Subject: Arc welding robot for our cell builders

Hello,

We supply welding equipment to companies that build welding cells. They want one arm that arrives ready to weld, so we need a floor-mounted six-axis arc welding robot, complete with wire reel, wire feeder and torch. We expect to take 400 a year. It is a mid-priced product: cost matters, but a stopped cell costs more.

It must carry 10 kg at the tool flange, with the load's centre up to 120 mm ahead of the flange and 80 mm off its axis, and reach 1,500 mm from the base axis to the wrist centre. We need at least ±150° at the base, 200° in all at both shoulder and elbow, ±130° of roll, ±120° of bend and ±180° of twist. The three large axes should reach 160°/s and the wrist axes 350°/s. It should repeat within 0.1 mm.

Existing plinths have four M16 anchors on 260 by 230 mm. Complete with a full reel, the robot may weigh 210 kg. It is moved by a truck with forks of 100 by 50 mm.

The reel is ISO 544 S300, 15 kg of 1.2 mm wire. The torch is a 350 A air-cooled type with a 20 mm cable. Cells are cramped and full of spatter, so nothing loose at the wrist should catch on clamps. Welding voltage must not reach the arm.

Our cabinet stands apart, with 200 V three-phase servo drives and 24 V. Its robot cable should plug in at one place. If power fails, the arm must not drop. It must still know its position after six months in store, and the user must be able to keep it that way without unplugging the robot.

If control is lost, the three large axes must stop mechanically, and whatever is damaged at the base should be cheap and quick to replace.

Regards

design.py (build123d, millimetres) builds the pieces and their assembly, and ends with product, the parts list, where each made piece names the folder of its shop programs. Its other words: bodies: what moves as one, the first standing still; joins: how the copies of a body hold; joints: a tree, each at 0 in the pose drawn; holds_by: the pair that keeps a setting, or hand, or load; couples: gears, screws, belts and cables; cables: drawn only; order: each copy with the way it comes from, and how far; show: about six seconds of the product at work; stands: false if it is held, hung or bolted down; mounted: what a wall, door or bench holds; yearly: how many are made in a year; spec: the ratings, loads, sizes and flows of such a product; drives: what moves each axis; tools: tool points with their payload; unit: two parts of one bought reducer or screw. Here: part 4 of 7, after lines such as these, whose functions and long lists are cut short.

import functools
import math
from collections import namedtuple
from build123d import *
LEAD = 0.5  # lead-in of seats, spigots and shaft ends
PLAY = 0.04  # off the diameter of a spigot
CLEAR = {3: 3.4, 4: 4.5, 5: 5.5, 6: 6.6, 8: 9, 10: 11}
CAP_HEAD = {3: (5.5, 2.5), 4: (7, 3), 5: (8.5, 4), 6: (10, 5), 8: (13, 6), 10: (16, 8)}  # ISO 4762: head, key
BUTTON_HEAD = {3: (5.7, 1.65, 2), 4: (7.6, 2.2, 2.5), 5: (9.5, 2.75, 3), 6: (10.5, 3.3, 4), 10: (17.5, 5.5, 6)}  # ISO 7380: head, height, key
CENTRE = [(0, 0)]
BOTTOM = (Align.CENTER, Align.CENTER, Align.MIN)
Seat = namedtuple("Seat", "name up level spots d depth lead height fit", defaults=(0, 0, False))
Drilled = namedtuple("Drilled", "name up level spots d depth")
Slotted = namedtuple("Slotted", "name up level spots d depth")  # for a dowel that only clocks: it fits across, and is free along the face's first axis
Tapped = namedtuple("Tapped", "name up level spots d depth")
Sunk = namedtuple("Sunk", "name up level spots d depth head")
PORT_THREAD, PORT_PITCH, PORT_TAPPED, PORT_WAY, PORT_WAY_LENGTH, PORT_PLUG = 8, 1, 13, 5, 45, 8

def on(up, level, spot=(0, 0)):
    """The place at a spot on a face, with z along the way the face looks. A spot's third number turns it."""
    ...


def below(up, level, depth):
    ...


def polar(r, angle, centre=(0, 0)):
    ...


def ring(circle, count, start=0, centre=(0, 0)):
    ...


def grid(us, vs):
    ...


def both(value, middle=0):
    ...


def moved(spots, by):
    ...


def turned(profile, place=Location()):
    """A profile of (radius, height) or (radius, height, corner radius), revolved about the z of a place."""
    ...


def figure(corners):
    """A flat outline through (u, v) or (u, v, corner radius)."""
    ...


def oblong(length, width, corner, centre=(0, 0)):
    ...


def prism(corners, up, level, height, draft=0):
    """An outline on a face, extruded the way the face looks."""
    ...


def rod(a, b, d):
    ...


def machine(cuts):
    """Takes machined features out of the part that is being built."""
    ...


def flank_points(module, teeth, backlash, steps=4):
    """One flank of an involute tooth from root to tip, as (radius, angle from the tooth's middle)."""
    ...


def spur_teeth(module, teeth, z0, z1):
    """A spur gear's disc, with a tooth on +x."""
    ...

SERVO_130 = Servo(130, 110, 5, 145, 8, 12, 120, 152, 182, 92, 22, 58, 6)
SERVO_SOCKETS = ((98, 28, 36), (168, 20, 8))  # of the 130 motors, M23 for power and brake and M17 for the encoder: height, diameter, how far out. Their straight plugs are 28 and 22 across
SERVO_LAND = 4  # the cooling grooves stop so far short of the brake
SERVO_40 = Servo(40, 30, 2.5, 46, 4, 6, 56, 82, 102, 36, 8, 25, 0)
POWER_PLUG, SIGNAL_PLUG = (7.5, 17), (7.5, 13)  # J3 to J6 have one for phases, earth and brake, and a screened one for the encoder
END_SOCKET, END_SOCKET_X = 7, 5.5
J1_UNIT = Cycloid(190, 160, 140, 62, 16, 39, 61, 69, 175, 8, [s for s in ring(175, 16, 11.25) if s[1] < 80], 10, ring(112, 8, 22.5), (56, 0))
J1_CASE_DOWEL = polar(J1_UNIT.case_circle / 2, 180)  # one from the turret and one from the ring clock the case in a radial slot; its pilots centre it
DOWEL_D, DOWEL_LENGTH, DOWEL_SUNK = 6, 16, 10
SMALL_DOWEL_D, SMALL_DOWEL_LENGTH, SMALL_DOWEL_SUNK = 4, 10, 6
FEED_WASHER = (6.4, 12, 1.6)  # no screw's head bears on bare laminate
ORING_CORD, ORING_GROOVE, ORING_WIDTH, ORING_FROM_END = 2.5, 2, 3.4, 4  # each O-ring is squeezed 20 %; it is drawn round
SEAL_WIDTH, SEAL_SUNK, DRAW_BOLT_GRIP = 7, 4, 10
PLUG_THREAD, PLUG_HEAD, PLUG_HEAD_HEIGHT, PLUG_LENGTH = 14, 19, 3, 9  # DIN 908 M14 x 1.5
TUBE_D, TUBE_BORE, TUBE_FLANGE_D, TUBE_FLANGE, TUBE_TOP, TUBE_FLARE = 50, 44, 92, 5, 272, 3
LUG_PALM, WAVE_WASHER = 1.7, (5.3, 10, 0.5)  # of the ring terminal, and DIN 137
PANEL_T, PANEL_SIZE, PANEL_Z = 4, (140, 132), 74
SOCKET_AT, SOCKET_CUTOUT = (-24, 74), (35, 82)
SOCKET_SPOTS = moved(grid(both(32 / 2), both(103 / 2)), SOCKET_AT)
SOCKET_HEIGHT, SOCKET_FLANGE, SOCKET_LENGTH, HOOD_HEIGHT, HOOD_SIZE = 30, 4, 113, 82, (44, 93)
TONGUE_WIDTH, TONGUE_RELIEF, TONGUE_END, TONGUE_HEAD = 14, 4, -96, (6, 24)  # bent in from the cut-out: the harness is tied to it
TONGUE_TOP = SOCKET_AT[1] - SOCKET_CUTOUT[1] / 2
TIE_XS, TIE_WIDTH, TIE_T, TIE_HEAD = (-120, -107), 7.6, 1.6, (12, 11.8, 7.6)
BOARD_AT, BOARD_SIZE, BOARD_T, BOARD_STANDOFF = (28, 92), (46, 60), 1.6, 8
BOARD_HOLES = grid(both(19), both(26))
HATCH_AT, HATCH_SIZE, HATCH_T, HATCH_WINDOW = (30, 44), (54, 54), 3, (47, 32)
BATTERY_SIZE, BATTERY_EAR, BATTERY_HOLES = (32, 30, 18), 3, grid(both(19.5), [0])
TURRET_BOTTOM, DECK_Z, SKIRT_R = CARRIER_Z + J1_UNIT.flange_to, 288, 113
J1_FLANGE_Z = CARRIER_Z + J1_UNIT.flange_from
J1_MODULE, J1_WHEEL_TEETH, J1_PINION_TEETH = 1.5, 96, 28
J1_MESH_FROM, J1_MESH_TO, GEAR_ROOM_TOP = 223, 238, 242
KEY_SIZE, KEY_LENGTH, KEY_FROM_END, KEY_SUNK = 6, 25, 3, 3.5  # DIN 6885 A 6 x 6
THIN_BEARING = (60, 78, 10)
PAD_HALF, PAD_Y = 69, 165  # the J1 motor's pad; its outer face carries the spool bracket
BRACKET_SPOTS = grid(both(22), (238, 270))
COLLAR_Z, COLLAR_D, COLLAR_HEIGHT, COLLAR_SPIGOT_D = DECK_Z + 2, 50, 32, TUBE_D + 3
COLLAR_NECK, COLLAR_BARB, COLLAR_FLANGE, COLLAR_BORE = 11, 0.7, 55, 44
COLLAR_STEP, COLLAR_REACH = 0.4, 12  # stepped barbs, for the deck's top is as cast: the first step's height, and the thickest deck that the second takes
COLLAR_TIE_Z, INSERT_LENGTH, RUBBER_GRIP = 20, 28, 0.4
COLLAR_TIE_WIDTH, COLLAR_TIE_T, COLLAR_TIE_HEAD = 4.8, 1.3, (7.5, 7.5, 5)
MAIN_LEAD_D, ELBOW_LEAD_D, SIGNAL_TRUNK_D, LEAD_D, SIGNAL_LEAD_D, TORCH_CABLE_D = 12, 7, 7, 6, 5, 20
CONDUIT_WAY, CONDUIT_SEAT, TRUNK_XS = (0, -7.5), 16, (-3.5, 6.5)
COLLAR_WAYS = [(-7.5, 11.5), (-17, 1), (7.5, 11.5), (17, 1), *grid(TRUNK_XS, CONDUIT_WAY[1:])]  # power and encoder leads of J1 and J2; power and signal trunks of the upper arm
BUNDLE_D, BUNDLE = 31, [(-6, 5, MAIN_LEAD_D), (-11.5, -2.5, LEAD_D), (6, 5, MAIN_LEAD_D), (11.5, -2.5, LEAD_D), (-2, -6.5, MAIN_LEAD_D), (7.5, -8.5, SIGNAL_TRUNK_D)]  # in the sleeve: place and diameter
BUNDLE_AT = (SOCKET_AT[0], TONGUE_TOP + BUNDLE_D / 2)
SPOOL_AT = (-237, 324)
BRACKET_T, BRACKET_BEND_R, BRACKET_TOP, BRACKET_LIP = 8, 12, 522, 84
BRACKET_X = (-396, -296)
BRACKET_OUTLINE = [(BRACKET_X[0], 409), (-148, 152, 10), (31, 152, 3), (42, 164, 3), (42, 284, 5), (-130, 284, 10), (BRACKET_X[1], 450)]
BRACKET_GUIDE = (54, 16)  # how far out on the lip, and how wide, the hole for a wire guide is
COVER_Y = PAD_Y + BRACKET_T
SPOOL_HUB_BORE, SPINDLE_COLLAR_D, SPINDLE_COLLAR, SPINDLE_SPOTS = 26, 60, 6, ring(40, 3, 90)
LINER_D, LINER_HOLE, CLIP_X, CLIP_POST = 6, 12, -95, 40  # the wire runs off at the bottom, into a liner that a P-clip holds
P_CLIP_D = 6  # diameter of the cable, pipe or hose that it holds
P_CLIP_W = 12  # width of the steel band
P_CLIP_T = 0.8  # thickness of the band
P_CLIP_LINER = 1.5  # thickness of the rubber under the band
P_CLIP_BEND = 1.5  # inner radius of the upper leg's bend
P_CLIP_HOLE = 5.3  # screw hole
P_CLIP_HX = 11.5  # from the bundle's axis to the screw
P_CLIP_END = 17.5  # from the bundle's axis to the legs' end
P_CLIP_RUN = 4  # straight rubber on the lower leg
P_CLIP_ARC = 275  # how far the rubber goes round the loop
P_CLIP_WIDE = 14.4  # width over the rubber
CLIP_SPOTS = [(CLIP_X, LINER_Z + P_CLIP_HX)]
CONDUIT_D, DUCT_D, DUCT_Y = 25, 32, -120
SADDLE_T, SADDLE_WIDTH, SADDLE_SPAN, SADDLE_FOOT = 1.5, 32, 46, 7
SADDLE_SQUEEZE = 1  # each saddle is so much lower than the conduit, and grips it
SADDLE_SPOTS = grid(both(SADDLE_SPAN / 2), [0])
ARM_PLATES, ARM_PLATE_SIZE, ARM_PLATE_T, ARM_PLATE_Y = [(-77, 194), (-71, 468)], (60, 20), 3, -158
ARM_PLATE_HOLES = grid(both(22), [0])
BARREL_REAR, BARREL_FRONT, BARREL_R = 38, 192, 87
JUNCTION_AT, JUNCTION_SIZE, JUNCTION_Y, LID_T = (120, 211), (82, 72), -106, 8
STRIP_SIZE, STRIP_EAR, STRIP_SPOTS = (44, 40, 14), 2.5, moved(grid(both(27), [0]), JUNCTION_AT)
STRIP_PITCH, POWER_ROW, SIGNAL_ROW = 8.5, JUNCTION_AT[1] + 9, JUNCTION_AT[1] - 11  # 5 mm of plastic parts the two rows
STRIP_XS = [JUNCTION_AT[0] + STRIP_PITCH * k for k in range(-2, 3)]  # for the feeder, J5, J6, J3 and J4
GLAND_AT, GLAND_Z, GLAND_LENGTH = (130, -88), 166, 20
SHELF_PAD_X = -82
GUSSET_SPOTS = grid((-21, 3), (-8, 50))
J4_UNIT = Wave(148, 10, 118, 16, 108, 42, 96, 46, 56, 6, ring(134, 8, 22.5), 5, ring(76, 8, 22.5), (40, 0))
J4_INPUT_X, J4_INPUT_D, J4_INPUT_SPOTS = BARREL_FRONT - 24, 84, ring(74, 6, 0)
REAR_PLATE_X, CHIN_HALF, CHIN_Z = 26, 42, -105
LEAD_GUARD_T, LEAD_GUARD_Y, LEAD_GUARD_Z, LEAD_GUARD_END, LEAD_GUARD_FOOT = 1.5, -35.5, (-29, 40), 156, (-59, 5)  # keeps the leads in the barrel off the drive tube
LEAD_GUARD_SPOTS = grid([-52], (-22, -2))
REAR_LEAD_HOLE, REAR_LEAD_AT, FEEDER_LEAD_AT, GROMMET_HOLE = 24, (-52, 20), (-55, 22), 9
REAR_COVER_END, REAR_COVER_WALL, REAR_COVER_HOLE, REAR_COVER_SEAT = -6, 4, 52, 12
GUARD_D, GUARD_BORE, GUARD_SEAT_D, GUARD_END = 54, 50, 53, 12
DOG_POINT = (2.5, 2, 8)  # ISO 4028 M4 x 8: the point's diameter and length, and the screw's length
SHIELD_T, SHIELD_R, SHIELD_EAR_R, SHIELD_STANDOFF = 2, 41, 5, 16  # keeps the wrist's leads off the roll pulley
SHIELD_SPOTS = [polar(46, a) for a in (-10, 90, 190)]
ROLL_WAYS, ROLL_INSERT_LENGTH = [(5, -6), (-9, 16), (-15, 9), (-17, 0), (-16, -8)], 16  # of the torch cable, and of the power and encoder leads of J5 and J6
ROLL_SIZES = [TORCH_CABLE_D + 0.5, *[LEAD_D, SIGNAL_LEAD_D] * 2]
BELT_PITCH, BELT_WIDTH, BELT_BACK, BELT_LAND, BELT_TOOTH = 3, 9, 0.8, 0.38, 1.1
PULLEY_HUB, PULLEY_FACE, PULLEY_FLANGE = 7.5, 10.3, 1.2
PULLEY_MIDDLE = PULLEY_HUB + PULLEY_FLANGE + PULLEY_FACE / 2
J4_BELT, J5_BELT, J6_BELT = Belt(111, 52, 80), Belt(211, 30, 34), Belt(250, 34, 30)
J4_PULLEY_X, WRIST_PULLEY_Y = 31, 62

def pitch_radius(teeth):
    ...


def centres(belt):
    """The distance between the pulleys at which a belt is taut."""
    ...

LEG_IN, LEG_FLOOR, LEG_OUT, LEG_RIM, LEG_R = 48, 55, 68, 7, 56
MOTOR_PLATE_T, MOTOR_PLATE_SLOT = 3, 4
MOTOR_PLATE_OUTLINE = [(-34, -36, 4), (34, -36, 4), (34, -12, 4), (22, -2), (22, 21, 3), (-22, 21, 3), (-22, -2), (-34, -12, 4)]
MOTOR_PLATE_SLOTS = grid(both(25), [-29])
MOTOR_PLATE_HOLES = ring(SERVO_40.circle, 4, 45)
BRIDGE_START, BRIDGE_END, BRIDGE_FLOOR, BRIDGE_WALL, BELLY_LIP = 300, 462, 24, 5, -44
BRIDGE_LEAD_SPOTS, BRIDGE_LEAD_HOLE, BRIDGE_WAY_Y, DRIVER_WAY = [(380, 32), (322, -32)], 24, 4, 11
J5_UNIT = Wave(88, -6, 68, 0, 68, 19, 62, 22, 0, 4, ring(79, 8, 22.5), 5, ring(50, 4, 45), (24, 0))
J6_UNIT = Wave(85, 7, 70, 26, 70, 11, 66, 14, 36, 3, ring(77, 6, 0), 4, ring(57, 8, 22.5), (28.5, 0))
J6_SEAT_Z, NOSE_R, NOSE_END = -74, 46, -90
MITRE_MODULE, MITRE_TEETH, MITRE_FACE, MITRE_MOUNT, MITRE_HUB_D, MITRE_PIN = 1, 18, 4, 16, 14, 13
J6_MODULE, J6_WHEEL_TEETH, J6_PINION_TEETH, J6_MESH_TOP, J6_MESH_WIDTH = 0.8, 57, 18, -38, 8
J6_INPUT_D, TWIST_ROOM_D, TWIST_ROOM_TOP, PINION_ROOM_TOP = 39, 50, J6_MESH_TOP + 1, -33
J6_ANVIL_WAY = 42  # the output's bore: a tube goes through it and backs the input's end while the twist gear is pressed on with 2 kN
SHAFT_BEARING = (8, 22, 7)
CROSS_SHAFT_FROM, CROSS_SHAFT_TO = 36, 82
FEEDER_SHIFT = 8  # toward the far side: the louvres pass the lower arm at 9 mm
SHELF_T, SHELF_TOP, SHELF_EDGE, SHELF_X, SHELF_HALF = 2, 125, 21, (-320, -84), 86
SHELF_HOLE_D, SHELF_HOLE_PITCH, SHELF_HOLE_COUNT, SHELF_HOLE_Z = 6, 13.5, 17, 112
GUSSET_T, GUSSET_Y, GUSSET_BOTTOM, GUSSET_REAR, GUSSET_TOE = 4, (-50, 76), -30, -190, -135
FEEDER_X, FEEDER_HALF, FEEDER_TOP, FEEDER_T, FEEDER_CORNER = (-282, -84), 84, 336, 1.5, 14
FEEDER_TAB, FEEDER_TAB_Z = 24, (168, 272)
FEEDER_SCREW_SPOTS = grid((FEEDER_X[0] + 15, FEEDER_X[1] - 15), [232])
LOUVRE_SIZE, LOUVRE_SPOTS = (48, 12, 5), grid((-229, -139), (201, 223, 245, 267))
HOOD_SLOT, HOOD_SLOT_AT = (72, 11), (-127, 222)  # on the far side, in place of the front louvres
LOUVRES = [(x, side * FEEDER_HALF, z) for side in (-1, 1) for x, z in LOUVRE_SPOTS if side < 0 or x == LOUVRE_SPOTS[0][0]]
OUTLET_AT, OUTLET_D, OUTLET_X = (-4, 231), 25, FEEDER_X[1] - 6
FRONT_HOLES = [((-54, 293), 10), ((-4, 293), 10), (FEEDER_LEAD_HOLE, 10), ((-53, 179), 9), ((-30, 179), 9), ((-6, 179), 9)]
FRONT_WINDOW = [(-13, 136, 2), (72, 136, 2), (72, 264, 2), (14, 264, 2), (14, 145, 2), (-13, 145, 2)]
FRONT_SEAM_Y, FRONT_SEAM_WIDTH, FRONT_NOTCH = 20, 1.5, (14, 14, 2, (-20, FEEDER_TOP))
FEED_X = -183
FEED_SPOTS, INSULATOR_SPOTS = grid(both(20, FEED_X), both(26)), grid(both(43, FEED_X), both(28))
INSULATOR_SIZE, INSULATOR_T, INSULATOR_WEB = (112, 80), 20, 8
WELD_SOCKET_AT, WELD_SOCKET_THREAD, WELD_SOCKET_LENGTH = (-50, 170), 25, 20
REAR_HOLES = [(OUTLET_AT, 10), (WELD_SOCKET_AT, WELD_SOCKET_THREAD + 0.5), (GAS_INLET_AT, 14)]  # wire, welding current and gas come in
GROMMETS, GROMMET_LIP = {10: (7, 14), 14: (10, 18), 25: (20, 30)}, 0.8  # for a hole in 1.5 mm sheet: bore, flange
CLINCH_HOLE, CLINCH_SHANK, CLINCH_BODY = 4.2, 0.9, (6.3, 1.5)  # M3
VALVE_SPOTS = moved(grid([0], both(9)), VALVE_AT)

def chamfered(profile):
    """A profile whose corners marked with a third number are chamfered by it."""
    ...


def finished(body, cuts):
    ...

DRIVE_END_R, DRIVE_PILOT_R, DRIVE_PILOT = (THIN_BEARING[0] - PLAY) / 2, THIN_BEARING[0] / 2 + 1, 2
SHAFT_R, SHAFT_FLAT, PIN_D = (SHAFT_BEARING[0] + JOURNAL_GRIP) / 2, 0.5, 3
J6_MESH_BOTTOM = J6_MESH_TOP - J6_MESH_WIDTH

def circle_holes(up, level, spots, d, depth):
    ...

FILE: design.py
def make_arm_plate():
    with BuildPart() as plate:
        with BuildSketch():
            RectangleRounded(*ARM_PLATE_SIZE, 3)
            with Locations(ARM_PLATE_HOLES):
                Circle(CLEAR[4] / 2, mode=Mode.SUBTRACT)
        extrude(amount=ARM_PLATE_T)
    return plate.part


def make_motor_plate():
    with BuildPart() as plate:
        with BuildSketch():
            add(figure(MOTOR_PLATE_OUTLINE))
            Circle(SERVO_40.pilot / 2 + 0.2, mode=Mode.SUBTRACT)
            with Locations(MOTOR_PLATE_HOLES):
                Circle(CLEAR[4] / 2, mode=Mode.SUBTRACT)
            with Locations(MOTOR_PLATE_SLOTS):
                SlotCenterToCenter(MOTOR_PLATE_SLOT, CLEAR[4], mode=Mode.SUBTRACT)
        extrude(amount=MOTOR_PLATE_T)
    return plate.part


def make_pulley_shield():
    with BuildPart() as shield:
        with BuildSketch():
            Circle(SHIELD_R)
            add([figure(oblong(4 * SHIELD_EAR_R, 2 * SHIELD_EAR_R, SHIELD_EAR_R - 1, (math.hypot(u, v) - SHIELD_EAR_R, 0))).rotate(Axis.Z, math.degrees(math.atan2(v, u))) for u, v in SHIELD_SPOTS])
            Circle(GUARD_BORE / 2, mode=Mode.SUBTRACT)
            with Locations(SHIELD_SPOTS):
                Circle(CLEAR[3] / 2, mode=Mode.SUBTRACT)
        extrude(amount=SHIELD_T)
    return shield.part


def make_lead_guard():
    t, x, y, (low, high), (toe, foot_top) = LEAD_GUARD_T, BARREL_REAR, LEAD_GUARD_Y, LEAD_GUARD_Z, LEAD_GUARD_FOOT
    wall_from = x + 4 * t
    with BuildPart() as guard:
        add(prism([(x, toe), (x, y, 2 * t), (wall_from, y), (wall_from, y - t), (x + t, y - t, t), (x + t, toe)], "+Z", low, foot_top - low))
        add(prism([(wall_from, low), (LEAD_GUARD_END, low, 8), (LEAD_GUARD_END, high, 8), (wall_from, high, 8)], "-Y", y, t))
        add(circle_holes("+X", x + t, LEAD_GUARD_SPOTS, CLEAR[4], t), mode=Mode.SUBTRACT)
    return guard.part


def make_saddle_clamp():
    t, r, end = SADDLE_T, CONDUIT_D / 2, SADDLE_SPAN / 2 + SADDLE_FOOT
    rise = r - SADDLE_SQUEEZE
    with BuildPart() as clamp:
        with BuildSketch(Plane.XZ):
            with Locations((0, rise)):
                Circle(r + t)
                Circle(r, mode=Mode.SUBTRACT)
                Rectangle(4 * r, 2 * r, align=(Align.CENTER, Align.MAX), mode=Mode.SUBTRACT)
            for s in (-1, 1):
                add(figure([(s * r, rise), (s * r, 0, 2 * t), (s * end, 0), (s * end, t), (s * (r + t), t, t), (s * (r + t), rise)]))
        extrude(amount=SADDLE_WIDTH / 2, both=True)
        add(circle_holes("+Z", t, SADDLE_SPOTS, CLEAR[4], t), mode=Mode.SUBTRACT)
    return clamp.part


SPINDLE_SCREW_SPOTS = moved([(u, -v) for u, v in SPINDLE_SPOTS], SPOOL_AT)
BRACKET_CUTS = [Sunk("spindle screws", "-Y", PAD_Y, SPINDLE_SCREW_SPOTS, CLEAR[5], BRACKET_T + 1, 11.2), Tapped("clip thread", "+Y", COVER_Y, CLIP_SPOTS, 5, BRACKET_T + 2)]
BRACKET_LIP_CORNER = 20


def make_spool_bracket():
    t, r, (x0, x1) = BRACKET_T, BRACKET_BEND_R, BRACKET_X
    bend_z, end = BRACKET_TOP - t - r, PAD_Y + BRACKET_LIP
    with BuildPart() as bracket:
        add(prism([*BRACKET_OUTLINE, (x1, bend_z - 1), (x0, bend_z - 1)], "+Y", PAD_Y, t))
        add(prism([(PAD_Y, bend_z - 1), (PAD_Y, BRACKET_TOP, r + t), (end, BRACKET_TOP), (end, BRACKET_TOP - t), (PAD_Y + t, BRACKET_TOP - t, r), (PAD_Y + t, bend_z - 1)], "+X", x0, x1 - x0))
        fillet(bracket.edges().filter_by(Axis.Z).group_by(Axis.Y)[-1], BRACKET_LIP_CORNER)
        add(circle_holes("-Y", PAD_Y, BRACKET_SPOTS, CLEAR[8], t) + circle_holes("+Z", BRACKET_TOP, [((x0 + x1) / 2, PAD_Y + BRACKET_GUIDE[0])], BRACKET_GUIDE[1], t), mode=Mode.SUBTRACT)
        machine(BRACKET_CUTS)
    return bracket.part


def channel(u0, u1, web, tips, t, r):
    """The section of a U: outside from u0 to u1, its web's outside at web and its legs' ends at tips."""
    s = math.copysign(t, tips - web)
    return [(u0, tips), (u0, web, r + t), (u1, web, r + t), (u1, tips), (u1 - t, tips), (u1 - t, web + s, r), (u0 + t, web + s, r), (u0 + t, tips)]


SHELF_RELIEF, GUSSET_TOP = 5, SHELF_TOP - SHELF_T
SHELF_HOLE_XS = [SHELF_X[0] + 11 + SHELF_HOLE_PITCH * k for k in range(SHELF_HOLE_COUNT)]
SHELF_SLOTS, SHELF_SLOT = grid([-298], both(40)), (50, 8)
FLOOR_HOLES = [(s, CLEAR[6]) for s in INSULATOR_SPOTS] + [(s, CLEAR[4]) for s in VALVE_SPOTS]


def make_feeder_shelf():
    t, (x0, x1), low = SHELF_T, SHELF_X, SHELF_TOP - SHELF_EDGE
    with BuildPart() as shelf:
        add(prism(channel(-SHELF_HALF, SHELF_HALF, SHELF_TOP, low, t, t), "+X", x0 + SHELF_RELIEF, x1 - x0 - SHELF_RELIEF))
        add(prism([(x0 + SHELF_RELIEF, SHELF_TOP), (x0, SHELF_TOP, 2 * t), (x0, low), (x0 + t, low), (x0 + t, GUSSET_TOP, t), (x0 + SHELF_RELIEF, GUSSET_TOP)], "+Y", SHELF_RELIEF - SHELF_HALF, 2 * (SHELF_HALF - SHELF_RELIEF)))
        add(circle_holes("+Y", SHELF_HALF, grid(SHELF_HOLE_XS, [SHELF_HOLE_Z]), SHELF_HOLE_D, 2 * SHELF_HALF), mode=Mode.SUBTRACT)
        add([hole for spot, d in FLOOR_HOLES for hole in circle_holes("+Z", SHELF_TOP, [spot], d, SHELF_T)], mode=Mode.SUBTRACT)
        with BuildSketch(Plane.XY.offset(SHELF_TOP)):
            with Locations(SHELF_SLOTS):
                SlotOverall(*SHELF_SLOT, rotation=90)
        extrude(amount=-SHELF_T, mode=Mode.SUBTRACT)
    return shelf.part


GUSSET_ROW = grid([GUSSET_Y[0] + 25 + 11 * k for k in range(7)], [SHELF_HOLE_Z])


def make_shelf_gusset():
    section = [(v, u, *r) for u, v, *r in channel(*GUSSET_Y, SHELF_PAD_X, GUSSET_REAR, GUSSET_T, GUSSET_T)]
    with BuildPart() as gusset:
        add(prism(section, "+Z", GUSSET_BOTTOM, GUSSET_TOP - GUSSET_BOTTOM))
        add(prism([(GUSSET_REAR, GUSSET_TOP - 4), (GUSSET_REAR, GUSSET_BOTTOM), (GUSSET_TOE, GUSSET_BOTTOM)], "+Y", GUSSET_Y[0], GUSSET_Y[1] - GUSSET_Y[0]), mode=Mode.SUBTRACT)
        add(circle_holes("+X", SHELF_PAD_X, moved(GUSSET_SPOTS, (-FEEDER_SHIFT, 0)), CLEAR[8], GUSSET_T) + circle_holes("+X", SHELF_PAD_X, GUSSET_ROW, SHELF_HOLE_D, GUSSET_T), mode=Mode.SUBTRACT)
    return gusset.part


CHASSIS_HALF, CHASSIS_TOP, RELIEF = FEEDER_HALF - FEEDER_T, FEEDER_TOP - FEEDER_T - 0.5, (2, 4.5)
CHASSIS_EDGE, CHASSIS_CORNER = CHASSIS_HALF - 0.5, FEEDER_CORNER - FEEDER_T
FLOOR_JOINT = sum(FEEDER_X) / 2


def feeder_wall_cuts(end):
    return [Drilled("clinch nut holes", up, below(up, 0, -CHASSIS_HALF), [FEEDER_SCREW_SPOTS[end]], CLINCH_HOLE, FEEDER_T + 1) for up in ("-Y", "+Y")]


def feeder_wall(end, holes, windows=()):
    """The feeder's rear (0) or front (1) wall, with its half of the floor and two tabs for the hood."""
    t, x, (z0, z1), inward = FEEDER_T, FEEDER_X[end], FEEDER_TAB_Z, 1 - 2 * end
    toe, inside, tip, up = FLOOR_JOINT - inward * 0.5, x + inward * t, x + inward * FEEDER_TAB, ("+X", "-X")[end]
    with BuildPart() as wall:
        add(prism([(x, CHASSIS_TOP), (x, SHELF_TOP, 2 * t), (toe, SHELF_TOP), (toe, SHELF_TOP + t), (inside, SHELF_TOP + t, t), (inside, CHASSIS_TOP)], "+Y", -CHASSIS_EDGE, 2 * CHASSIS_EDGE))
        fillet(wall.edges().filter_by(Axis.X).group_by(Axis.Z)[-1], CHASSIS_CORNER)
        for s in (-1, 1):
            root = s * (CHASSIS_HALF - RELIEF[1])
            add(prism([(x, root), (x, s * FEEDER_HALF), (inside, s * FEEDER_HALF), (inside, root)], "+Z", z0 - RELIEF[0], z1 - z0 + 2 * RELIEF[0]), mode=Mode.SUBTRACT)
            add(prism([(x, root), (x, s * CHASSIS_HALF, 2 * t), (tip, s * CHASSIS_HALF), (tip, s * (CHASSIS_HALF - t)), (inside, s * (CHASSIS_HALF - t), t), (inside, root)], "+Z", z0, z1 - z0))
        for face, level, listed in ((up, inside, holes), ("-Z", SHELF_TOP, FLOOR_HOLES)):
            add([hole for spot, d in listed for hole in circle_holes(face, level, [spot], d, t)], mode=Mode.SUBTRACT)
        for window in windows:
            add(prism(window, up, x, t), mode=Mode.SUBTRACT)
        machine(feeder_wall_cuts(end))
    return wall.part


def make_feeder_back():
    return feeder_wall(0, REAR_HOLES)


def make_feeder_front():
    seam = [corner[:2] for corner in oblong(FRONT_SEAM_WIDTH, 2 * (FEEDER_TOP - OUTLET_AT[1]), 0, (FRONT_SEAM_Y, FEEDER_TOP))]
    return feeder_wall(1, [*FRONT_HOLES, (OUTLET_AT, OUTLET_D)], [FRONT_WINDOW, oblong(*FRONT_NOTCH), seam])

def louvre():
    """The outside of a louvre that stands on z = 0 and is open toward -y."""
    length, width, height = LOUVRE_SIZE
    with BuildPart() as hood:
        add(prism([(-length / 2, -FEEDER_T), (length / 2, -FEEDER_T), (length / 2, 0), (length / 2 - height, height), (height - length / 2, height), (-length / 2, 0)], "+Y", -width / 2, width))
        add(prism([(-width / 2, height), (width / 2, 0), (width / 2, height)], "+X", -length, 2 * length), mode=Mode.SUBTRACT)
    return hood.part


def hood_shell():
    return prism(channel(-FEEDER_HALF, FEEDER_HALF, FEEDER_TOP, SHELF_TOP + 0.5, FEEDER_T, FEEDER_CORNER - FEEDER_T), "+X", FEEDER_X[0], FEEDER_X[1] - FEEDER_X[0])


def make_feeder_hood():
    places = [Location(Plane((x, y, z), x_dir=(-y, 0, 0), z_dir=(0, y, 0))) for x, y, z in LOUVRES]
    with BuildPart() as hood:
        add(hood_shell())
        add([place * louvre() for place in places])
        add([place * Pos(0, 0, -FEEDER_T) * louvre() for place in places], mode=Mode.SUBTRACT)
        add(circle_holes("+Y", FEEDER_HALF, FEEDER_SCREW_SPOTS, CLEAR[3], 2 * FEEDER_HALF), mode=Mode.SUBTRACT)
        with BuildSketch(Plane(on("+Y", FEEDER_HALF, HOOD_SLOT_AT))):
            SlotOverall(*HOOD_SLOT, rotation=90)
        extrude(amount=-FEEDER_T, mode=Mode.SUBTRACT)
    return hood.part


FEED_FLOOR = SHELF_TOP + FEEDER_T
FEED_FOOT = FEED_FLOOR + INSULATOR_T
INSULATOR_OUTLINE = [corner[:2] for corner in oblong(*INSULATOR_SIZE, 0, (FEED_X, 0))]
FEED_SCREW_Z = FEED_FOOT - INSULATOR_WEB
INSULATOR_CUTS = [Seat("screw pockets", "-Z", FEED_FLOOR, FEED_SPOTS, FEED_WASHER[1] + 1, FEED_SCREW_Z - FEED_FLOOR), Drilled("screw holes", "-Z", FEED_SCREW_Z, FEED_SPOTS, CLEAR[6], INSULATOR_WEB + 1),
                  Tapped("shelf threads", "-Z", FEED_FLOOR, INSULATOR_SPOTS, 6, 14)]


def make_insulating_plate():
    return finished(prism(INSULATOR_OUTLINE, "+Z", FEED_FLOOR, INSULATOR_T), INSULATOR_CUTS)


def make_battery_board():
    with BuildPart() as board:
        with BuildSketch():
            Rectangle(*BOARD_SIZE)
            with Locations(BOARD_HOLES):
                Circle(1.6, mode=Mode.SUBTRACT)
        extrude(amount=BOARD_T)
    return board.part


# ======== Bought parts ========
def hex_socket(key, top, depth):
    return prism([polar(key / math.sqrt(3), 60 * k) for k in range(6)], "-Z", top, depth)


@functools.cache
def make_screw(standard):
    kind, size = standard.split()
    d, length = (int(v) for v in size[1:].split("x"))
    r, tip = d / 2, min(0.12 * d, 0.6)
    shank = [(0, -length), (r - tip, -length), (r, tip - length)]
    if kind == "ISO4762":
        head, key = CAP_HEAD[d]
        profile, top = shank + [(r, 0), (head / 2, 0), (head / 2, 0.9 * d), (0.45 * head, d), (0, d)], d
    elif kind == "ISO7380":
        head, top, key = BUTTON_HEAD[d]
        profile = shank + [(r, 0), (head / 2, 0), (head / 2, 0.15 * top), (0.45 * head, 0.45 * top), (0.75 * key, top), (0, top)]
    elif kind == "ISO10642":
        profile, top, key = shank + [(r, -0.62 * d), (1.12 * d, 0), (0, 0)], 0, 0.6 * d
    else:
        profile, top, key = shank + [(r, 0), (0, 0)], 0, d / 2
    with BuildPart() as screw:
        add(turned(profile))
        add(hex_socket(key, top, 0.5 * d), mode=Mode.SUBTRACT)
    return screw.part


def tube(inner, outer, z0, z1):
    return turned([(inner / 2, z0), (outer / 2, z0), (outer / 2, z1), (inner / 2, z1)])


def make_dowel(d, length):
    return turned(chamfered([(0, 0), (d / 2, 0, 0.1 * d), (d / 2, length, 0.1 * d), (0, length)]))


@functools.cache
def make_bearing_ring(size, outer):
    bore, d, width = size
    middle, gap = (12.75, 0.25) if size == SHAFT_BEARING else ((bore + d) / 2, 0.04)
    return tube(middle + gap, d, 0, width) if outer else tube(bore, middle - gap, 0, width)


def make_lip_seal(size):
    bore, d, width = size
    r, rim, s = bore / 2, d / 2, min((d - bore) / 10, 1)
    return turned([(r + s, 0), (rim, 0), (rim, width), (rim - 1.5 * s, width), (rim - 1.5 * s, 1.5), (r + 2.2 * s, 1.5), (r + 1.8 * s, width - 1), (r, width - 1.5), (r, width - 2.5)])


@functools.cache
def make_o_ring(bore):
    with BuildPart() as cord:
        Torus((bore + ORING_CORD) / 2, ORING_CORD / 2)
    return cord.part


def make_washer(size):
    return tube(*size[:2], 0, size[2])


def make_grease_plug():
    with BuildPart() as plug:
        add(turned(chamfered([(0, -PORT_PLUG), (PORT_THREAD / 2, -PORT_PLUG, 0.6), (PORT_THREAD / 2, 0, 0.6), (0, 0)])))  # its thread's taper of 1:16 is left out
        add(hex_socket(4, 0, 4), mode=Mode.SUBTRACT)
    return plug.part


def make_dog_screw():
    d, point_length, length = DOG_POINT
    with BuildPart() as screw:
        add(turned([(0, -length), (d / 2 - PLAY, -length), (d / 2 - PLAY, point_length - length), (2, point_length - length), (2, 0), (0, 0)]))
        add(hex_socket(2, 0, 2.5), mode=Mode.SUBTRACT)
    return screw.part


def make_key():
    with BuildPart() as key:
        with BuildSketch(Plane.YZ):
            SlotOverall(KEY_LENGTH, KEY_SIZE, rotation=90)
        extrude(amount=KEY_SIZE)
    return key.part


def key_place(servo):
    return Pos(servo.shaft / 2 - KEY_SUNK, 0, KEY_FROM_END + KEY_LENGTH / 2 - servo.shaft_length)


def rotor_profile(servo, gap):
    """Shaft, magnet drum, brake disc and encoder disc, or with a gap the room for them."""
    r, drum = servo.shaft / 2 + gap / 10 - PLAY / 4, 0.24 * servo.square + gap
    discs = ((servo.flange + 6, servo.stator - 6, drum), ((servo.stator + servo.brake) / 2 - 2, (servo.stator + servo.brake) / 2 + 2, 1.3 * drum), (servo.brake + 8, servo.brake + 10, 0.8 * drum))
    steps = [p for z0, z1, big in discs for p in ((r, z0 - gap), (big, z0 - gap), (big, z1 + gap), (r, z1 + gap))]
    return [(0, -servo.shaft_length), (r - LEAD, -servo.shaft_length), (r, LEAD - servo.shaft_length), *steps[:-1], (0, steps[-1][1])]


def servo_cuts(servo):
    spots = ring(servo.circle, 4, 45)
    return [Drilled("flange holes", "-Z", 0, spots, CLEAR[servo.screw], servo.flange + 1)] if servo.key else [Tapped("flange threads", "-Z", 0, spots, servo.screw, servo.flange)]


@functools.cache
def make_servo_case(servo):
    """The flange's face lies on z = 0 and the shaft points down; the sockets for power and for the encoder look along +y, but those of the smallest motor out of its end."""
    half, notch = servo.square / 2, servo.circle / math.sqrt(8) - servo.screw - 1
    cross = lambda h: [(a * u, b * v) for a, b, order in ((1, 1, 1), (-1, 1, -1), (-1, -1, 1), (1, -1, -1)) for u, v in ((h, notch - 3), (notch + 4, notch - 1), (notch - 1, notch + 4), (notch - 3, h))[::order]]
    with BuildPart() as case:
        add(prism(oblong(servo.square, servo.square, servo.square / 12), "+Z", 0, servo.flange))
        add(prism(cross(half), "+Z", servo.flange, servo.stator - servo.flange))
        add(prism(cross(0.97 * half), "+Z", servo.stator, servo.brake - servo.stator))
        add(turned(chamfered([(0, servo.brake), (servo.cap / 2, servo.brake), (servo.cap / 2, servo.length, servo.cap / 14), (0, servo.length)])))
        add(turned(chamfered([(0, -servo.pilot_length), ((servo.pilot - PLAY) / 2, -servo.pilot_length, 0.3), ((servo.pilot - PLAY) / 2, 0), (0, 0)])))
        if servo is SERVO_130:
            grooves = ((servo.flange + 4, servo.stator - SERVO_LAND), (servo.stator, servo.brake))
            add([Rot(0, 0, 90 * k) * Pos(half, v, z0) * Solid.make_box(6, 4, z1 - z0, Plane((-2.5, -2, 0))) for k in range(4) for v in (-30, -21, 21, 30) for z0, z1 in grooves], mode=Mode.SUBTRACT)  # cooling grooves
            add([Rot(0, 0, 15 * k) * Solid.make_box(4, 3, 40, Plane((servo.cap / 2 - 2, -1.5, servo.brake + 8))) for k in range(24)], mode=Mode.SUBTRACT)
            for z, d, out in SERVO_SOCKETS:
                add(turned([(0, 42), (d / 2, 42), (d / 2, half + out - 12), (d / 2 - 2.5, half + out - 12), (d / 2 - 2.5, half + out), (0, half + out)], on("+Y", 0, (0, z))))
        elif servo is SERVO_40:
            add([prism(oblong(*plug, 1, (x, 0)), "+Z", servo.length, END_SOCKET) for plug, x in zip((SIGNAL_PLUG, POWER_PLUG), both(END_SOCKET_X))])  # it is plugged through the window in the other leg
        else:
            add(prism(oblong(POWER_PLUG[1], 12, 2, (0, (servo.stator + servo.brake) / 2)), "+Y", half - 2, 5))  # J3's sockets; J4's leads are fast in them
            add(prism(oblong(0.4 * servo.square, 14, 2, (0, servo.brake + 9)), "+Y", 0.25 * servo.square, 0.25 * servo.square))
        add(turned(rotor_profile(servo, 0.5)), mode=Mode.SUBTRACT)
        machine(servo_cuts(servo))
    return case.part


def shaft_cuts(servo):
    return [Tapped("centre thread", "-Z", -servo.shaft_length, CENTRE, 6, 14)] if servo.key else []


def make_servo_rotor(servo):
    with BuildPart() as rotor:
        add(turned(rotor_profile(servo, 0)))
        add(key_place(servo) * make_key() if servo.key else Solid.make_box(2, servo.shaft, servo.shaft_length - 4, Plane((servo.shaft / 2 - SHAFT_FLAT, -servo.shaft / 2, -servo.shaft_length))), mode=Mode.SUBTRACT)
        machine(shaft_cuts(servo))
    return rotor.part


def make_cycloid_case(unit):
    r, body, groove = unit.carrier_d / 2 + 0.03, (unit.body_d - PLAY) / 2, unit.length - ORING_FROM_END
    profile = [(r, unit.case_from), (body, unit.case_from, LEAD), (body, unit.flange_from), (unit.flange_d / 2, unit.flange_from, LEAD), (unit.flange_d / 2, unit.flange_to, LEAD), (body, unit.flange_to),
               (body, groove - ORING_WIDTH / 2), (unit.body_d / 2 - ORING_GROOVE, groove - ORING_WIDTH / 2), (unit.body_d / 2 - ORING_GROOVE, groove + ORING_WIDTH / 2), (body, groove + ORING_WIDTH / 2), (body, unit.length, LEAD)]
    profile += [(r, unit.length)] if unit is J1_UNIT else [(unit.bore / 2 - 3, unit.length), (unit.bore / 2 - 3, unit.length - 3), (r, unit.length - 3)]
    through_flange = unit.flange_to - unit.flange_from + 1
    dowel = [Slotted("dowel slot", "+Z", unit.flange_to, [J1_CASE_DOWEL], DOWEL_D, through_flange)] * (unit is J1_UNIT)
    return finished(turned(chamfered(profile)), [Drilled("flange holes", "+Z", unit.flange_to, unit.case_spots, CLEAR[unit.case_screw], through_flange), *dowel])


def carrier_cuts(unit):
    return [Tapped("threads", "-Z", 0, unit.carrier_spots, unit.carrier_screw, 2.2 * unit.carrier_screw), Slotted("dowel slot", "-Z", 0, [unit.dowel], DOWEL_D, DOWEL_LENGTH / 2)]


def make_cycloid_carrier(unit):
    r, end = (unit.carrier_d - PLAY) / 2, unit.length - 3.1
    return finished(turned(chamfered([(unit.bore / 2, 0, LEAD), (r, 0, LEAD), (r, end), (unit.bore / 2, end)])), carrier_cuts(unit))


def make_centre_gear():
    with BuildPart() as gear:
        add(spur_teeth(J1_MODULE, J1_WHEEL_TEETH, J1_MESH_FROM, J1_MESH_TO))
        add(turned([(0, J1_FLANGE_Z), (J1_UNIT.bore / 2 - 0.5, J1_FLANGE_Z), (J1_UNIT.bore / 2 - 0.5, J1_MESH_FROM + 1), (33, J1_MESH_FROM + 1), (33, GEAR_ROOM_TOP), (THIN_BEARING[0] / 2, GEAR_ROOM_TOP), (THIN_BEARING[0] / 2, GEAR_ROOM_TOP + THIN_BEARING[2]), (0, GEAR_ROOM_TOP + THIN_BEARING[2])]))
        add(tube(0, TUBE_D + 2, J1_FLANGE_Z, DECK_Z), mode=Mode.SUBTRACT)
    return gear.part


def make_input_gear(servo, seal, reach):
    """A cycloidal reducer's input gear, in its motor's coordinates: a keyed sleeve, and the pinion at its far end."""
    mouth, floor, r = -servo.pilot_length - 4, -servo.shaft_length, seal[0] / 2
    outside = [(servo.shaft / 2, mouth, LEAD), (r, mouth, 1), (r, floor - 6), (r - 6, floor - 12), (r - 6, 12 - reach), (r - 3, 12 - reach), (r - 3, -reach, LEAD)]
    inside = [(5.5, -reach), (5.5, floor - DRAW_BOLT_GRIP), (CLEAR[6] / 2, floor - DRAW_BOLT_GRIP), (CLEAR[6] / 2, floor), (servo.shaft / 2, floor)]
    with BuildPart() as gear:
        add(turned(chamfered(outside + inside)))
        add(Solid.make_box(servo.shaft / 2 + KEY_SIZE - KEY_SUNK + 0.3, KEY_SIZE + PLAY, mouth - floor, Plane((0, -(KEY_SIZE + PLAY) / 2, floor))), mode=Mode.SUBTRACT)
    return gear.part


def make_wave_housing(unit):
    """A strain wave unit seats on z = 0, and its output looks up."""
    z0, z1 = sorted((0, unit.flange))
    with BuildPart() as housing:
        add(tube(0, unit.flange_d, z0, z1))
        for d, root, end in [(unit.nose_d, z1, unit.ahead)] + [(unit.body_d, 0, -unit.behind)] * bool(unit.behind):
            add(turned(chamfered([(0, root), ((d - PLAY) / 2, root), ((d - PLAY) / 2, end, LEAD), (0, end)])))
        add([tube(0, unit.output_d + 0.06, 2, unit.ahead), tube(0, wave_hub(unit) + 0.06, -40, 2)], mode=Mode.SUBTRACT)
        add(circle_holes("+Z", z1, unit.case_spots, CLEAR[unit.case_screw], z1 - z0), mode=Mode.SUBTRACT)
    return housing.part


def wave_hub(unit):
    return unit.bore + 14 if unit.bore else 30


def wave_cuts(unit):
    return [Tapped("threads", "+Z", unit.output, unit.output_spots, unit.output_screw, 2 * unit.output_screw - 1 + (unit.output > 20) * 3)] + [Slotted("dowel slot", "+Z", unit.output, [unit.dowel], SMALL_DOWEL_D, SMALL_DOWEL_LENGTH / 2)] * bool(unit.dowel)


def make_wave_output(unit):
    r, bore = (unit.output_d - PLAY) / 2, (J6_ANVIL_WAY if unit is J6_UNIT else unit.bore) / 2
    return finished(turned(chamfered([(bore, 2.5), (r, 2.5), (r, unit.output, LEAD), (bore, unit.output)])), wave_cuts(unit))


J4_INPUT_CUTS = [Tapped("threads", "-Z", J4_INPUT_X - BARREL_FRONT, J4_INPUT_SPOTS, 4, 7)]


def make_roll_input():
    end, r, hub = J4_INPUT_X - BARREL_FRONT, J4_UNIT.bore / 2, wave_hub(J4_UNIT) / 2
    return finished(turned([(DRIVE_PILOT_R, end), (J4_INPUT_D / 2, end), (J4_INPUT_D / 2, end + 7), (hub - 3, end + 7), (hub - 3, -J4_UNIT.behind + 6), (hub, -J4_UNIT.behind + 6), (hub, 2), (r, 2), (r, end + DRIVE_PILOT + 0.5), (DRIVE_PILOT_R, end + DRIVE_PILOT + 0.5)]), J4_INPUT_CUTS)


def make_bend_input():
    r, end = SERVO_40.shaft / 2 - PLAY / 4, LEG_FLOOR - CROSS_SHAFT_TO
    with BuildPart() as shaft:
        add(turned(chamfered([(0, end), (r, end, LEAD), (r, J5_UNIT.flange), (wave_hub(J5_UNIT) / 2, J5_UNIT.flange), (wave_hub(J5_UNIT) / 2, 2), (0, 2)])))
        add(Solid.make_box(2, 8, 19.5, Plane((SERVO_40.shaft / 2 - SHAFT_FLAT, -4, end))), mode=Mode.SUBTRACT)
    return shaft.part


def make_twist_input():
    r, hub, top, shoulder = J6_UNIT.bore / 2, wave_hub(J6_UNIT) / 2, J6_SEAT_Z - J6_MESH_TOP, J6_SEAT_Z - J6_MESH_BOTTOM
    return turned(chamfered([(r, top), (J6_INPUT_D / 2, top, LEAD), (J6_INPUT_D / 2, shoulder), (J6_INPUT_D / 2 + 1.5, shoulder), (J6_INPUT_D / 2 + 1.5, -J6_UNIT.behind), (hub, -J6_UNIT.behind), (hub, 2), (r, 2)]))


def pulley_hub(bore):
    return bore + 9


def pulley_cuts(teeth, bore, hub=True):
    r, z = (pulley_hub(bore) / 2, PULLEY_HUB / 2) if hub and teeth not in J4_BELT[1:] else (pitch_radius(teeth), PULLEY_MIDDLE)
    return [Tapped("set screw thread", "+X", r, [(0, z)], 4, r - bore / 2 + 0.5)]


def make_pulley(teeth, bore, hub=True):
    """The hub stands on z = 0; a groove lies on +x. J4's pulleys have only a short collar and the cross shaft's has none: their set screws lie under the belt. The roll pulley has no flanges: the belt slides onto it."""
    r, flanged = pitch_radius(teeth) - BELT_LAND, teeth != J4_BELT.driven
    start, face = (PULLEY_HUB + PULLEY_FLANGE, PULLEY_FACE) if flanged else (PULLEY_HUB, PULLEY_FACE + 2 * PULLEY_FLANGE)
    with BuildPart() as pulley:
        if hub:
            add(tube(0, bore + 6, J4_PULLEY_X - REAR_PLATE_X, PULLEY_HUB) if teeth in J4_BELT[1:] else tube(0, pulley_hub(bore), 0, PULLEY_HUB))
        if flanged:
            add([tube(0, 2 * r + 4, z, z + PULLEY_FLANGE) for z in (PULLEY_HUB, start + face)])
        add(prism([tuple(Vector(r - depth, side).rotate(Axis.Z, 360 * k / teeth))[:2] for k in range(teeth) for depth, side in ((0.04, -1.1), (1.28, -0.7), (1.28, 0.7), (0.04, 1.1))], "+Z", start, face))
        add(tube(0, bore, 0, 30), mode=Mode.SUBTRACT)
        machine(pulley_cuts(teeth, bore, hub))
    return pulley.part


def belt_lean(belt):
    return math.asin((pitch_radius(belt.motor) - pitch_radius(belt.driven)) / centres(belt))


def on_belt(belt, s, out):
    """The point s along a belt's pitch line, clockwise from the top of the motor's pulley, and so far outside it."""
    r1, r2, c, a = pitch_radius(belt.motor), pitch_radius(belt.driven), centres(belt), belt_lean(belt)
    run, wrap = c * math.cos(a), r2 * (math.pi - 2 * a)
    if s < run:
        return (r1 + out) * math.sin(a) + s * math.cos(a), (r1 + out) * math.cos(a) - s * math.sin(a)
    if s < run + wrap:
        return polar(r2 + out, math.degrees(math.pi / 2 - a - (s - run) / r2), (c, 0))
    if s < 2 * run + wrap:
        return c + (r2 + out) * math.sin(a) - (s - run - wrap) * math.cos(a), -(r2 + out) * math.cos(a) - (s - run - wrap) * math.sin(a)
    return polar(r1 + out, math.degrees(a - math.pi / 2 - (s - 2 * run - wrap) / r1))


def make_belt(belt):
    a, c = math.degrees(belt_lean(belt)), centres(belt)
    r1, r2 = pitch_radius(belt.motor) + BELT_BACK, pitch_radius(belt.driven) + BELT_BACK
    teeth = [on_belt(belt, (k + 0.5) * BELT_PITCH + u, -BELT_LAND - depth) for k in range(belt.teeth) for u, depth in ((-1, 0), (-0.55, BELT_TOOTH), (0.55, BELT_TOOTH), (1, 0))]
    with BuildPart() as loop:
        with BuildLine() as back:
            Line(polar(r1, 90 - a), polar(r2, 90 - a, (c, 0)))
            ThreePointArc(polar(r2, 90 - a, (c, 0)), (c + r2, 0), polar(r2, a - 90, (c, 0)))
            Line(polar(r2, a - 90, (c, 0)), polar(r1, a - 90))
            ThreePointArc(polar(r1, a - 90), (-r1, 0), polar(r1, 90 - a))
        extrude(Pos(0, 0, PULLEY_MIDDLE - BELT_WIDTH / 2) * Face(back.wire(), [Wire.make_polygon([(*p, 0) for p in teeth])]), amount=BELT_WIDTH, dir=(0, 0, 1))
    return loop.part


def belt_places(belt, up, level, motor, driven):
    """Where a belt and its two pulleys lie, their grooves on its teeth."""
    place = on(up, level, (*motor, math.degrees(math.atan2(driven[1] - motor[1], driven[0] - motor[0]))))
    top, run = 90 - math.degrees(belt_lean(belt)), centres(belt) * math.cos(belt_lean(belt))
    first = math.degrees((BELT_PITCH / 2 - run) % BELT_PITCH / pitch_radius(belt.driven))
    return place, place * Rot(0, 0, top + 180 / belt.motor), place * Pos(centres(belt), 0, 0) * Rot(0, 0, top - first)


def make_mitre_gear():
    """The cone's apex is the origin, the hub points up, and a tooth lies on +x."""
    cone, slant = MITRE_MODULE * MITRE_TEETH / math.sqrt(2), math.sqrt(0.5)
    side = [((r * slant, 2 * cone * slant - r * slant), a / slant) for r, a in flank_points(MITRE_MODULE, MITRE_TEETH / slant, 0.12, 3)]
    section = [polar(r / z, 360 * k / MITRE_TEETH + s * a) for k in range(MITRE_TEETH) for s in (-1, 1) for (r, z), a in side[::-s]]
    (root_r, root_z), (tip_r, tip_z), toe = side[0][0], side[-1][0], 1 - MITRE_FACE / cone
    with BuildPart() as gear:
        add(Solid.make_loft([Wire.make_polygon([(u * z, v * z, z) for u, v in section]) for z in (4, root_z + 1)], ruled=True))
        add(turned([(0, toe * root_z), (toe * root_r, toe * root_z), (toe * tip_r + 0.3, toe * tip_z - 0.3), (tip_r + 0.3, tip_z - 0.3), (MITRE_HUB_D / 2, root_z + root_r - MITRE_HUB_D / 2), (0, root_z + root_r - MITRE_HUB_D / 2)]), mode=Mode.INTERSECT)
        add(tube(0, MITRE_HUB_D, root_z + 0.5, MITRE_MOUNT - 0.5))
        add(tube(0, SHAFT_BEARING[0] + 4, MITRE_MOUNT - 0.5, MITRE_MOUNT))
        add([tube(0, 2 * SHAFT_R + 0.01, 0, MITRE_MOUNT), rod((-10, 0, MITRE_PIN), (10, 0, MITRE_PIN), PIN_D)], mode=Mode.SUBTRACT)
    return gear.part


def make_connector_housing():
    """The bulkhead housing of a size 16 B connector, with its insert and two locking levers."""
    width, length = HOOD_SIZE
    with BuildPart() as housing:
        add(prism(oblong(width, SOCKET_LENGTH, 4), "+Z", 0, SOCKET_FLANGE))
        add(prism(oblong(width - 1, length - 1, 4), "+Z", SOCKET_FLANGE, SOCKET_HEIGHT - SOCKET_FLANGE))
        add(prism(oblong(SOCKET_CUTOUT[0] - 2, SOCKET_CUTOUT[1] - 3, 2), "-Z", 0, 12))
        for s in (-1, 1):
            arm = [(s * 24, 10, 4), (s * 56, 10), (s * 68, 12), (s * 68, 24), (s * 56, 24), (s * 44, 34, 4), (s * 44, 50, 4), (s * 28, 50, 4), (s * 24, 30)]
            add([prism(arm, "+X", x, 2) for x in (-width / 2 - 2.2, width / 2 + 0.2)])
            add(prism([(s * 57, 12), (s * 68, 12), (s * 68, 24), (s * 57, 24)], "+X", -width / 2 - 1, width + 2))
            add(rod((-width / 2 - 3, s * 32, 17), (width / 2 + 3, s * 32, 17), 7))
        add(circle_holes("+Z", SOCKET_FLANGE, moved(SOCKET_SPOTS, (-SOCKET_AT[0], -SOCKET_AT[1])), CLEAR[4], SOCKET_FLANGE), mode=Mode.SUBTRACT)
    return housing.part


def make_connector_hood():
    width, length = HOOD_SIZE
    top, half = SOCKET_HEIGHT + HOOD_HEIGHT, length / 2
    with BuildPart() as hood:
        add(prism([(-half, SOCKET_HEIGHT), (half, SOCKET_HEIGHT), (half, top - 34), (half - 6, top, 4), (6 - half, top, 4), (-half, top - 34)], "+X", -width / 2, width))
        panel = [(0, top - 44), (half - 10, top - 30), (half - 13, top - 8), (13 - half, top - 8), (10 - half, top - 30)]
        add([prism(panel, "+X", x, 1.5) for x in (-width / 2, width / 2 - 1.5)], mode=Mode.SUBTRACT)
        add(tube(0, 30, top - 12, top), mode=Mode.SUBTRACT)  # entry of the cabinet's cable
    return hood.part


Standoff = namedtuple("Standoff", "d flats length stud tapped")
BOARD_POST, SHIELD_POST, LINER_POST = Standoff(3, 5.5, BOARD_STANDOFF, PANEL_T, 6), Standoff(3, 5.5, SHIELD_STANDOFF, 6, 6), Standoff(5, 8, CLIP_POST, 8, 10)


@functools.cache
def make_standoff(post):
    with BuildPart() as standoff:
        add(hex_socket(post.flats, post.length, post.length))
        add(tube(0, post.d, -post.stud, 0))
        add(tube(0, post.d, post.length - post.tapped, post.length), mode=Mode.SUBTRACT)
    return standoff.part


def make_clinch_nut():
    return turned([(1.5, -CLINCH_SHANK), (CLINCH_HOLE / 2, -CLINCH_SHANK), (CLINCH_HOLE / 2, 0), (CLINCH_BODY[0] / 2, 0), (CLINCH_BODY[0] / 2, CLINCH_BODY[1]), (1.5, CLINCH_BODY[1])])


def make_earth_lug():
    """The palm lies on z = 0, and the wire leaves along +x."""
    with BuildPart() as lug:
        add(prism([(-4.25, -4.25, 4), (5, -4.25), (9, -2.4), (9, 2.4), (5, 4.25), (-4.25, 4.25, 4)], "+Z", 0, LUG_PALM))
        add(rod((8.75, 0, 2.4), (15.75, 0, 2.4), 4.8))
        add([tube(0, 5.3, 0, LUG_PALM), rod((10, 0, 2.4), (16, 0, 2.4), 3.1)], mode=Mode.SUBTRACT)
    return lug.part


def make_cable_tie():
    """Drawn tight round the tongue and the harness's sleeve; its head lies under the tongue."""
    y, under = SOCKET_AT[0], TONGUE_TOP - PANEL_T
    with BuildPart() as tie:
        with BuildSketch(Plane.YZ):
            with BuildLine():
                arc = CenterArc(BUNDLE_AT, BUNDLE_D / 2, -30, 240)
                Polyline(arc @ 1, *grid(both(TONGUE_WIDTH / 2, y), [under]), arc @ 0)
            inside = make_face()
            offset(amount=TIE_T)
            add(inside, mode=Mode.SUBTRACT)
        extrude(amount=TIE_WIDTH / 2, both=True)
        add(prism(oblong(*TIE_HEAD[:2], 2, (0, y)), "-Z", under, TIE_HEAD[2]))
    return tie.part


def make_p_clip_band():
    r, b = P_CLIP_D / 2 + P_CLIP_LINER + P_CLIP_T / 2, P_CLIP_BEND + P_CLIP_T / 2  # to the middle of the band: the loop, the upper leg's bend
    zl, zu = r + P_CLIP_T / 2, 1.5 * P_CLIP_T + 0.2
    fall = math.asin((zl - zu - b) / (r + b))
    xb = (r + b) * math.cos(fall)
    deg = math.degrees(fall)
    with BuildPart() as band:
        with BuildLine(Plane.XZ) as path:
            Line((P_CLIP_END, P_CLIP_T / 2), (0, P_CLIP_T / 2))
            CenterArc((0, zl), r, -90, -270 - deg)
            CenterArc((xb, zu + b), b, 180 - deg, 90 + deg)
            Line((xb, zu), (P_CLIP_END, zu))
        with BuildSketch(Plane(origin=(P_CLIP_END, 0, P_CLIP_T / 2), x_dir=(0, 1, 0), z_dir=(-1, 0, 0))):
            Rectangle(P_CLIP_W, P_CLIP_T)
        sweep(path=path.line)
        with Locations((P_CLIP_HX, 0)):
            Cylinder(P_CLIP_HOLE / 2, 10, mode=Mode.SUBTRACT)
        fillet(band.edges().filter_by(Axis.Z).group_by(Axis.X)[-1], 0.4 * P_CLIP_W)  # the legs' rounded ends
    return band.part


def make_p_clip_liner():
    r = P_CLIP_D / 2 + P_CLIP_LINER  # the band's inside
    zl = r + P_CLIP_T
    with BuildPart() as liner:
        with BuildSketch(Plane.YZ) as channel:  # a channel that grips the band's edges
            with Locations((0, (P_CLIP_T + P_CLIP_LINER - 0.8) / 2)):
                Rectangle(P_CLIP_WIDE, P_CLIP_T + P_CLIP_LINER + 0.8)
            with Locations((0, P_CLIP_T / 2)):
                Rectangle(P_CLIP_W + 0.1, P_CLIP_T + 0.1, mode=Mode.SUBTRACT)
            with Locations((0, -0.5)):
                Rectangle(P_CLIP_W - 4, 1.2, mode=Mode.SUBTRACT)
        extrude(amount=P_CLIP_RUN)
        revolve(channel.sketch, axis=Axis((0, 0, zl), (0, 1, 0)), revolution_arc=P_CLIP_ARC)
        split(bisect_by=Plane.XY)  # the screw presses the lips flat on the face below
    return liner.part


def make_battery_pack():
    with BuildPart() as pack:
        add(prism(oblong(HATCH_WINDOW[0] - 1, 12, 3), "+Z", 0, BATTERY_EAR))
        add(prism(oblong(*BATTERY_SIZE[:2], 4), "+Z", 0, BATTERY_SIZE[2]))
        add(circle_holes("+Z", BATTERY_EAR, BATTERY_HOLES, CLEAR[3], BATTERY_EAR), mode=Mode.SUBTRACT)
    return pack.part


def make_screw_plug():
    with BuildPart() as plug:
        add(turned(chamfered([(0, -PLUG_LENGTH), (PLUG_THREAD / 2, -PLUG_LENGTH, LEAD), (PLUG_THREAD / 2, 0), (PLUG_HEAD / 2, 0), (PLUG_HEAD / 2, PLUG_HEAD_HEIGHT, LEAD), (0, PLUG_HEAD_HEIGHT)])))
        add(hex_socket(6, PLUG_HEAD_HEIGHT, 7), mode=Mode.SUBTRACT)
    return plug.part


def make_harness_collar():
    """A snap-in clamp: six fingers hook under the turret's deck, the square flange lies against the window's wall, and a tie draws the slit neck onto the insert."""
    r, bore, spigot, hook, end = COLLAR_D / 2, COLLAR_BORE / 2, COLLAR_SPIGOT_D / 2 - 0.1, -COLLAR_REACH, -COLLAR_REACH - 3
    step = [(spigot + COLLAR_STEP, hook), (spigot + COLLAR_STEP, -COLLAR_NECK - 0.1), (spigot, -COLLAR_NECK - 0.1)]
    ribs = [p for z in range(8, COLLAR_HEIGHT - 3, 5) for p in ((r, z), (r - 1, z + 1), (r, z + 2))]
    with BuildPart() as collar:
        add(turned([(spigot - 2, end), (spigot - 0.6, end), (spigot + COLLAR_BARB, hook - 0.4), (spigot + COLLAR_BARB, hook), *step, (spigot, 4), (r, 5), *ribs,
                    (r, COLLAR_HEIGHT), (bore, COLLAR_HEIGHT), (bore, 3), (spigot - 2, 0)]))
        add(prism(oblong(COLLAR_FLANGE, COLLAR_FLANGE, 4), "+Z", 0, 3.5) - tube(0, COLLAR_D, 0, 4))
        with Locations((0, 0, end)), PolarLocations(spigot, 6):
            Box(8, 2, -end, align=BOTTOM, mode=Mode.SUBTRACT)
        with Locations((0, 0, 7)), PolarLocations(r, 4, 45):
            Box(8, 2, COLLAR_HEIGHT, align=BOTTOM, mode=Mode.SUBTRACT)
    return collar.part


def make_collar_tie():
    with BuildPart() as tie:
        add(tube(COLLAR_D, COLLAR_D + 2 * COLLAR_TIE_T, 0, COLLAR_TIE_WIDTH))
        add(prism(oblong(*COLLAR_TIE_HEAD[:2], 1, (0, COLLAR_TIE_WIDTH / 2)), "+X", COLLAR_D / 2, COLLAR_TIE_HEAD[2]))
    return tie.part

def cable_insert(bore, length, ways, sizes):
    """A slit rubber insert for a bore, with a way for each cable."""
    with BuildPart() as insert:
        add(turned(chamfered([(0, -length), ((bore + RUBBER_GRIP) / 2, -length, 1), ((bore + RUBBER_GRIP) / 2, 0), (0, 0)])))
        add([hole for way_, d in zip(ways, sizes) for hole in circle_holes("+Z", 0, [way_], d, length)], mode=Mode.SUBTRACT)
    return insert.part


def make_harness_insert():
    return finished(cable_insert(COLLAR_BORE, INSERT_LENGTH, COLLAR_WAYS, [d for _, _, d in BUNDLE]), [Seat("conduit seat", "+Z", 0, [CONDUIT_WAY], CONDUIT_D, CONDUIT_SEAT)])


def make_roll_insert():
    """It shuts the guard tube's mouth and holds the wrist's leads; the torch cable turns in it."""
    return cable_insert(GUARD_BORE, ROLL_INSERT_LENGTH, ROLL_WAYS, ROLL_SIZES)


def make_cable_boot():
    """It shuts the rear cover round the torch cable. The cover's outer face lies on z = 0."""
    r, bore, t = REAR_COVER_HOLE / 2, TORCH_CABLE_D / 2, REAR_COVER_WALL
    return turned([(bore, -8), (bore + 1.5, -8), (bore + 4, -2), (r + 3, -2), (r + 3, 0), (r, 0), (r, t), (r + 1.5, t), (r + 0.5, t + 1.5), (r - 3, t + 1.5), (r - 3, -0.5), (bore + 3, -0.5), (bore, -6)])


def make_blind_plug():
    r = (DRIVER_WAY + RUBBER_GRIP) / 2
    return turned(chamfered([(0, -BRIDGE_WALL), (r, -BRIDGE_WALL, LEAD), (r, 0), (r + 0.8, 0), (r + 0.8, 1.2), (0, 1.2)]))


def make_bridge_grommet():
    r, t = BRIDGE_LEAD_HOLE / 2, BRIDGE_WALL
    ways = [Drilled("way", "+Z", 1.5, [(0, y)], d, t + 3) for y, d in zip(both(BRIDGE_WAY_Y), (LEAD_D, SIGNAL_LEAD_D))]
    return finished(turned([(0, -t - 1.5), (r, -t - 1.5), (r + 1, -t), (r, -t), (r, 0), (r + 2, 0), (r + 2, 1.5), (0, 1.5)]), ways)


def make_conduit_gland():
    with BuildPart() as gland:
        add(turned([(9.5, -9), (12.5, -9), (12.5, 0), (16, 0), (16, GLAND_LENGTH - 2), (14.5, GLAND_LENGTH), (CONDUIT_D / 2 + 0.2, GLAND_LENGTH), (CONDUIT_D / 2 + 0.2, 4), (9.5, 4)]))
        add(hex_socket(28.5, 8, 8) - tube(0, 26, 0, 8))
    return gland.part


def make_plug_strip():
    length, width, height = STRIP_SIZE
    with BuildPart() as strip:
        add(prism(oblong(length + 18, 10, 3, JUNCTION_AT), "+Y", JUNCTION_Y, STRIP_EAR))
        add(prism(oblong(length, width, 1, JUNCTION_AT), "+Y", JUNCTION_Y, height))
        sockets = [(POWER_PLUG, s) for s in grid(STRIP_XS, [POWER_ROW])] + [(SIGNAL_PLUG, s) for s in grid(STRIP_XS[1:], [SIGNAL_ROW])]
        add([prism(oblong(*plug, 0.5, s), "-Y", JUNCTION_Y + height, 3) for plug, s in sockets], mode=Mode.SUBTRACT)  # keyed sockets
        add(circle_holes("+Y", JUNCTION_Y + STRIP_EAR, STRIP_SPOTS, CLEAR[3], STRIP_EAR), mode=Mode.SUBTRACT)
    return strip.part


def make_grommet():
    r = GROMMET_HOLE / 2
    return turned([(3.1, -2.5), (r + 2, -2.5), (r + 2, -1), (r, -1), (r, 6.5), (r + 2, 6.5), (r + 2, 8), (3.1, 8)])


@functools.cache
def make_sheet_grommet(hole):
    """A push-in grommet. The sheet's outer face lies on z = 0, and the sheet under it, over the tapered lip."""
    (bore, flange), t = GROMMETS[hole], FEEDER_T
    return turned([(bore / 2, -t - 3), (hole / 2 - 0.3, -t - 3), (hole / 2 + GROMMET_LIP, -t - 0.5), (hole / 2 + GROMMET_LIP, -t), (hole / 2, -t), (hole / 2, 0), (flange / 2, 0, 0.8), (flange / 2, 2, 0.8), (bore / 2, 2, 0.4)])


def make_weld_socket():
    r = WELD_SOCKET_THREAD / 2
    return turned([(0, -WELD_SOCKET_LENGTH), (r, -WELD_SOCKET_LENGTH), (r, 0), (r + 4, 0), (r + 4, 10, 2), (6.5, 10), (6.5, -14), (0, -14)])


def make_weld_socket_nut():
    return hex_socket(32, 6, 6) - tube(0, WELD_SOCKET_THREAD, 0, 6)
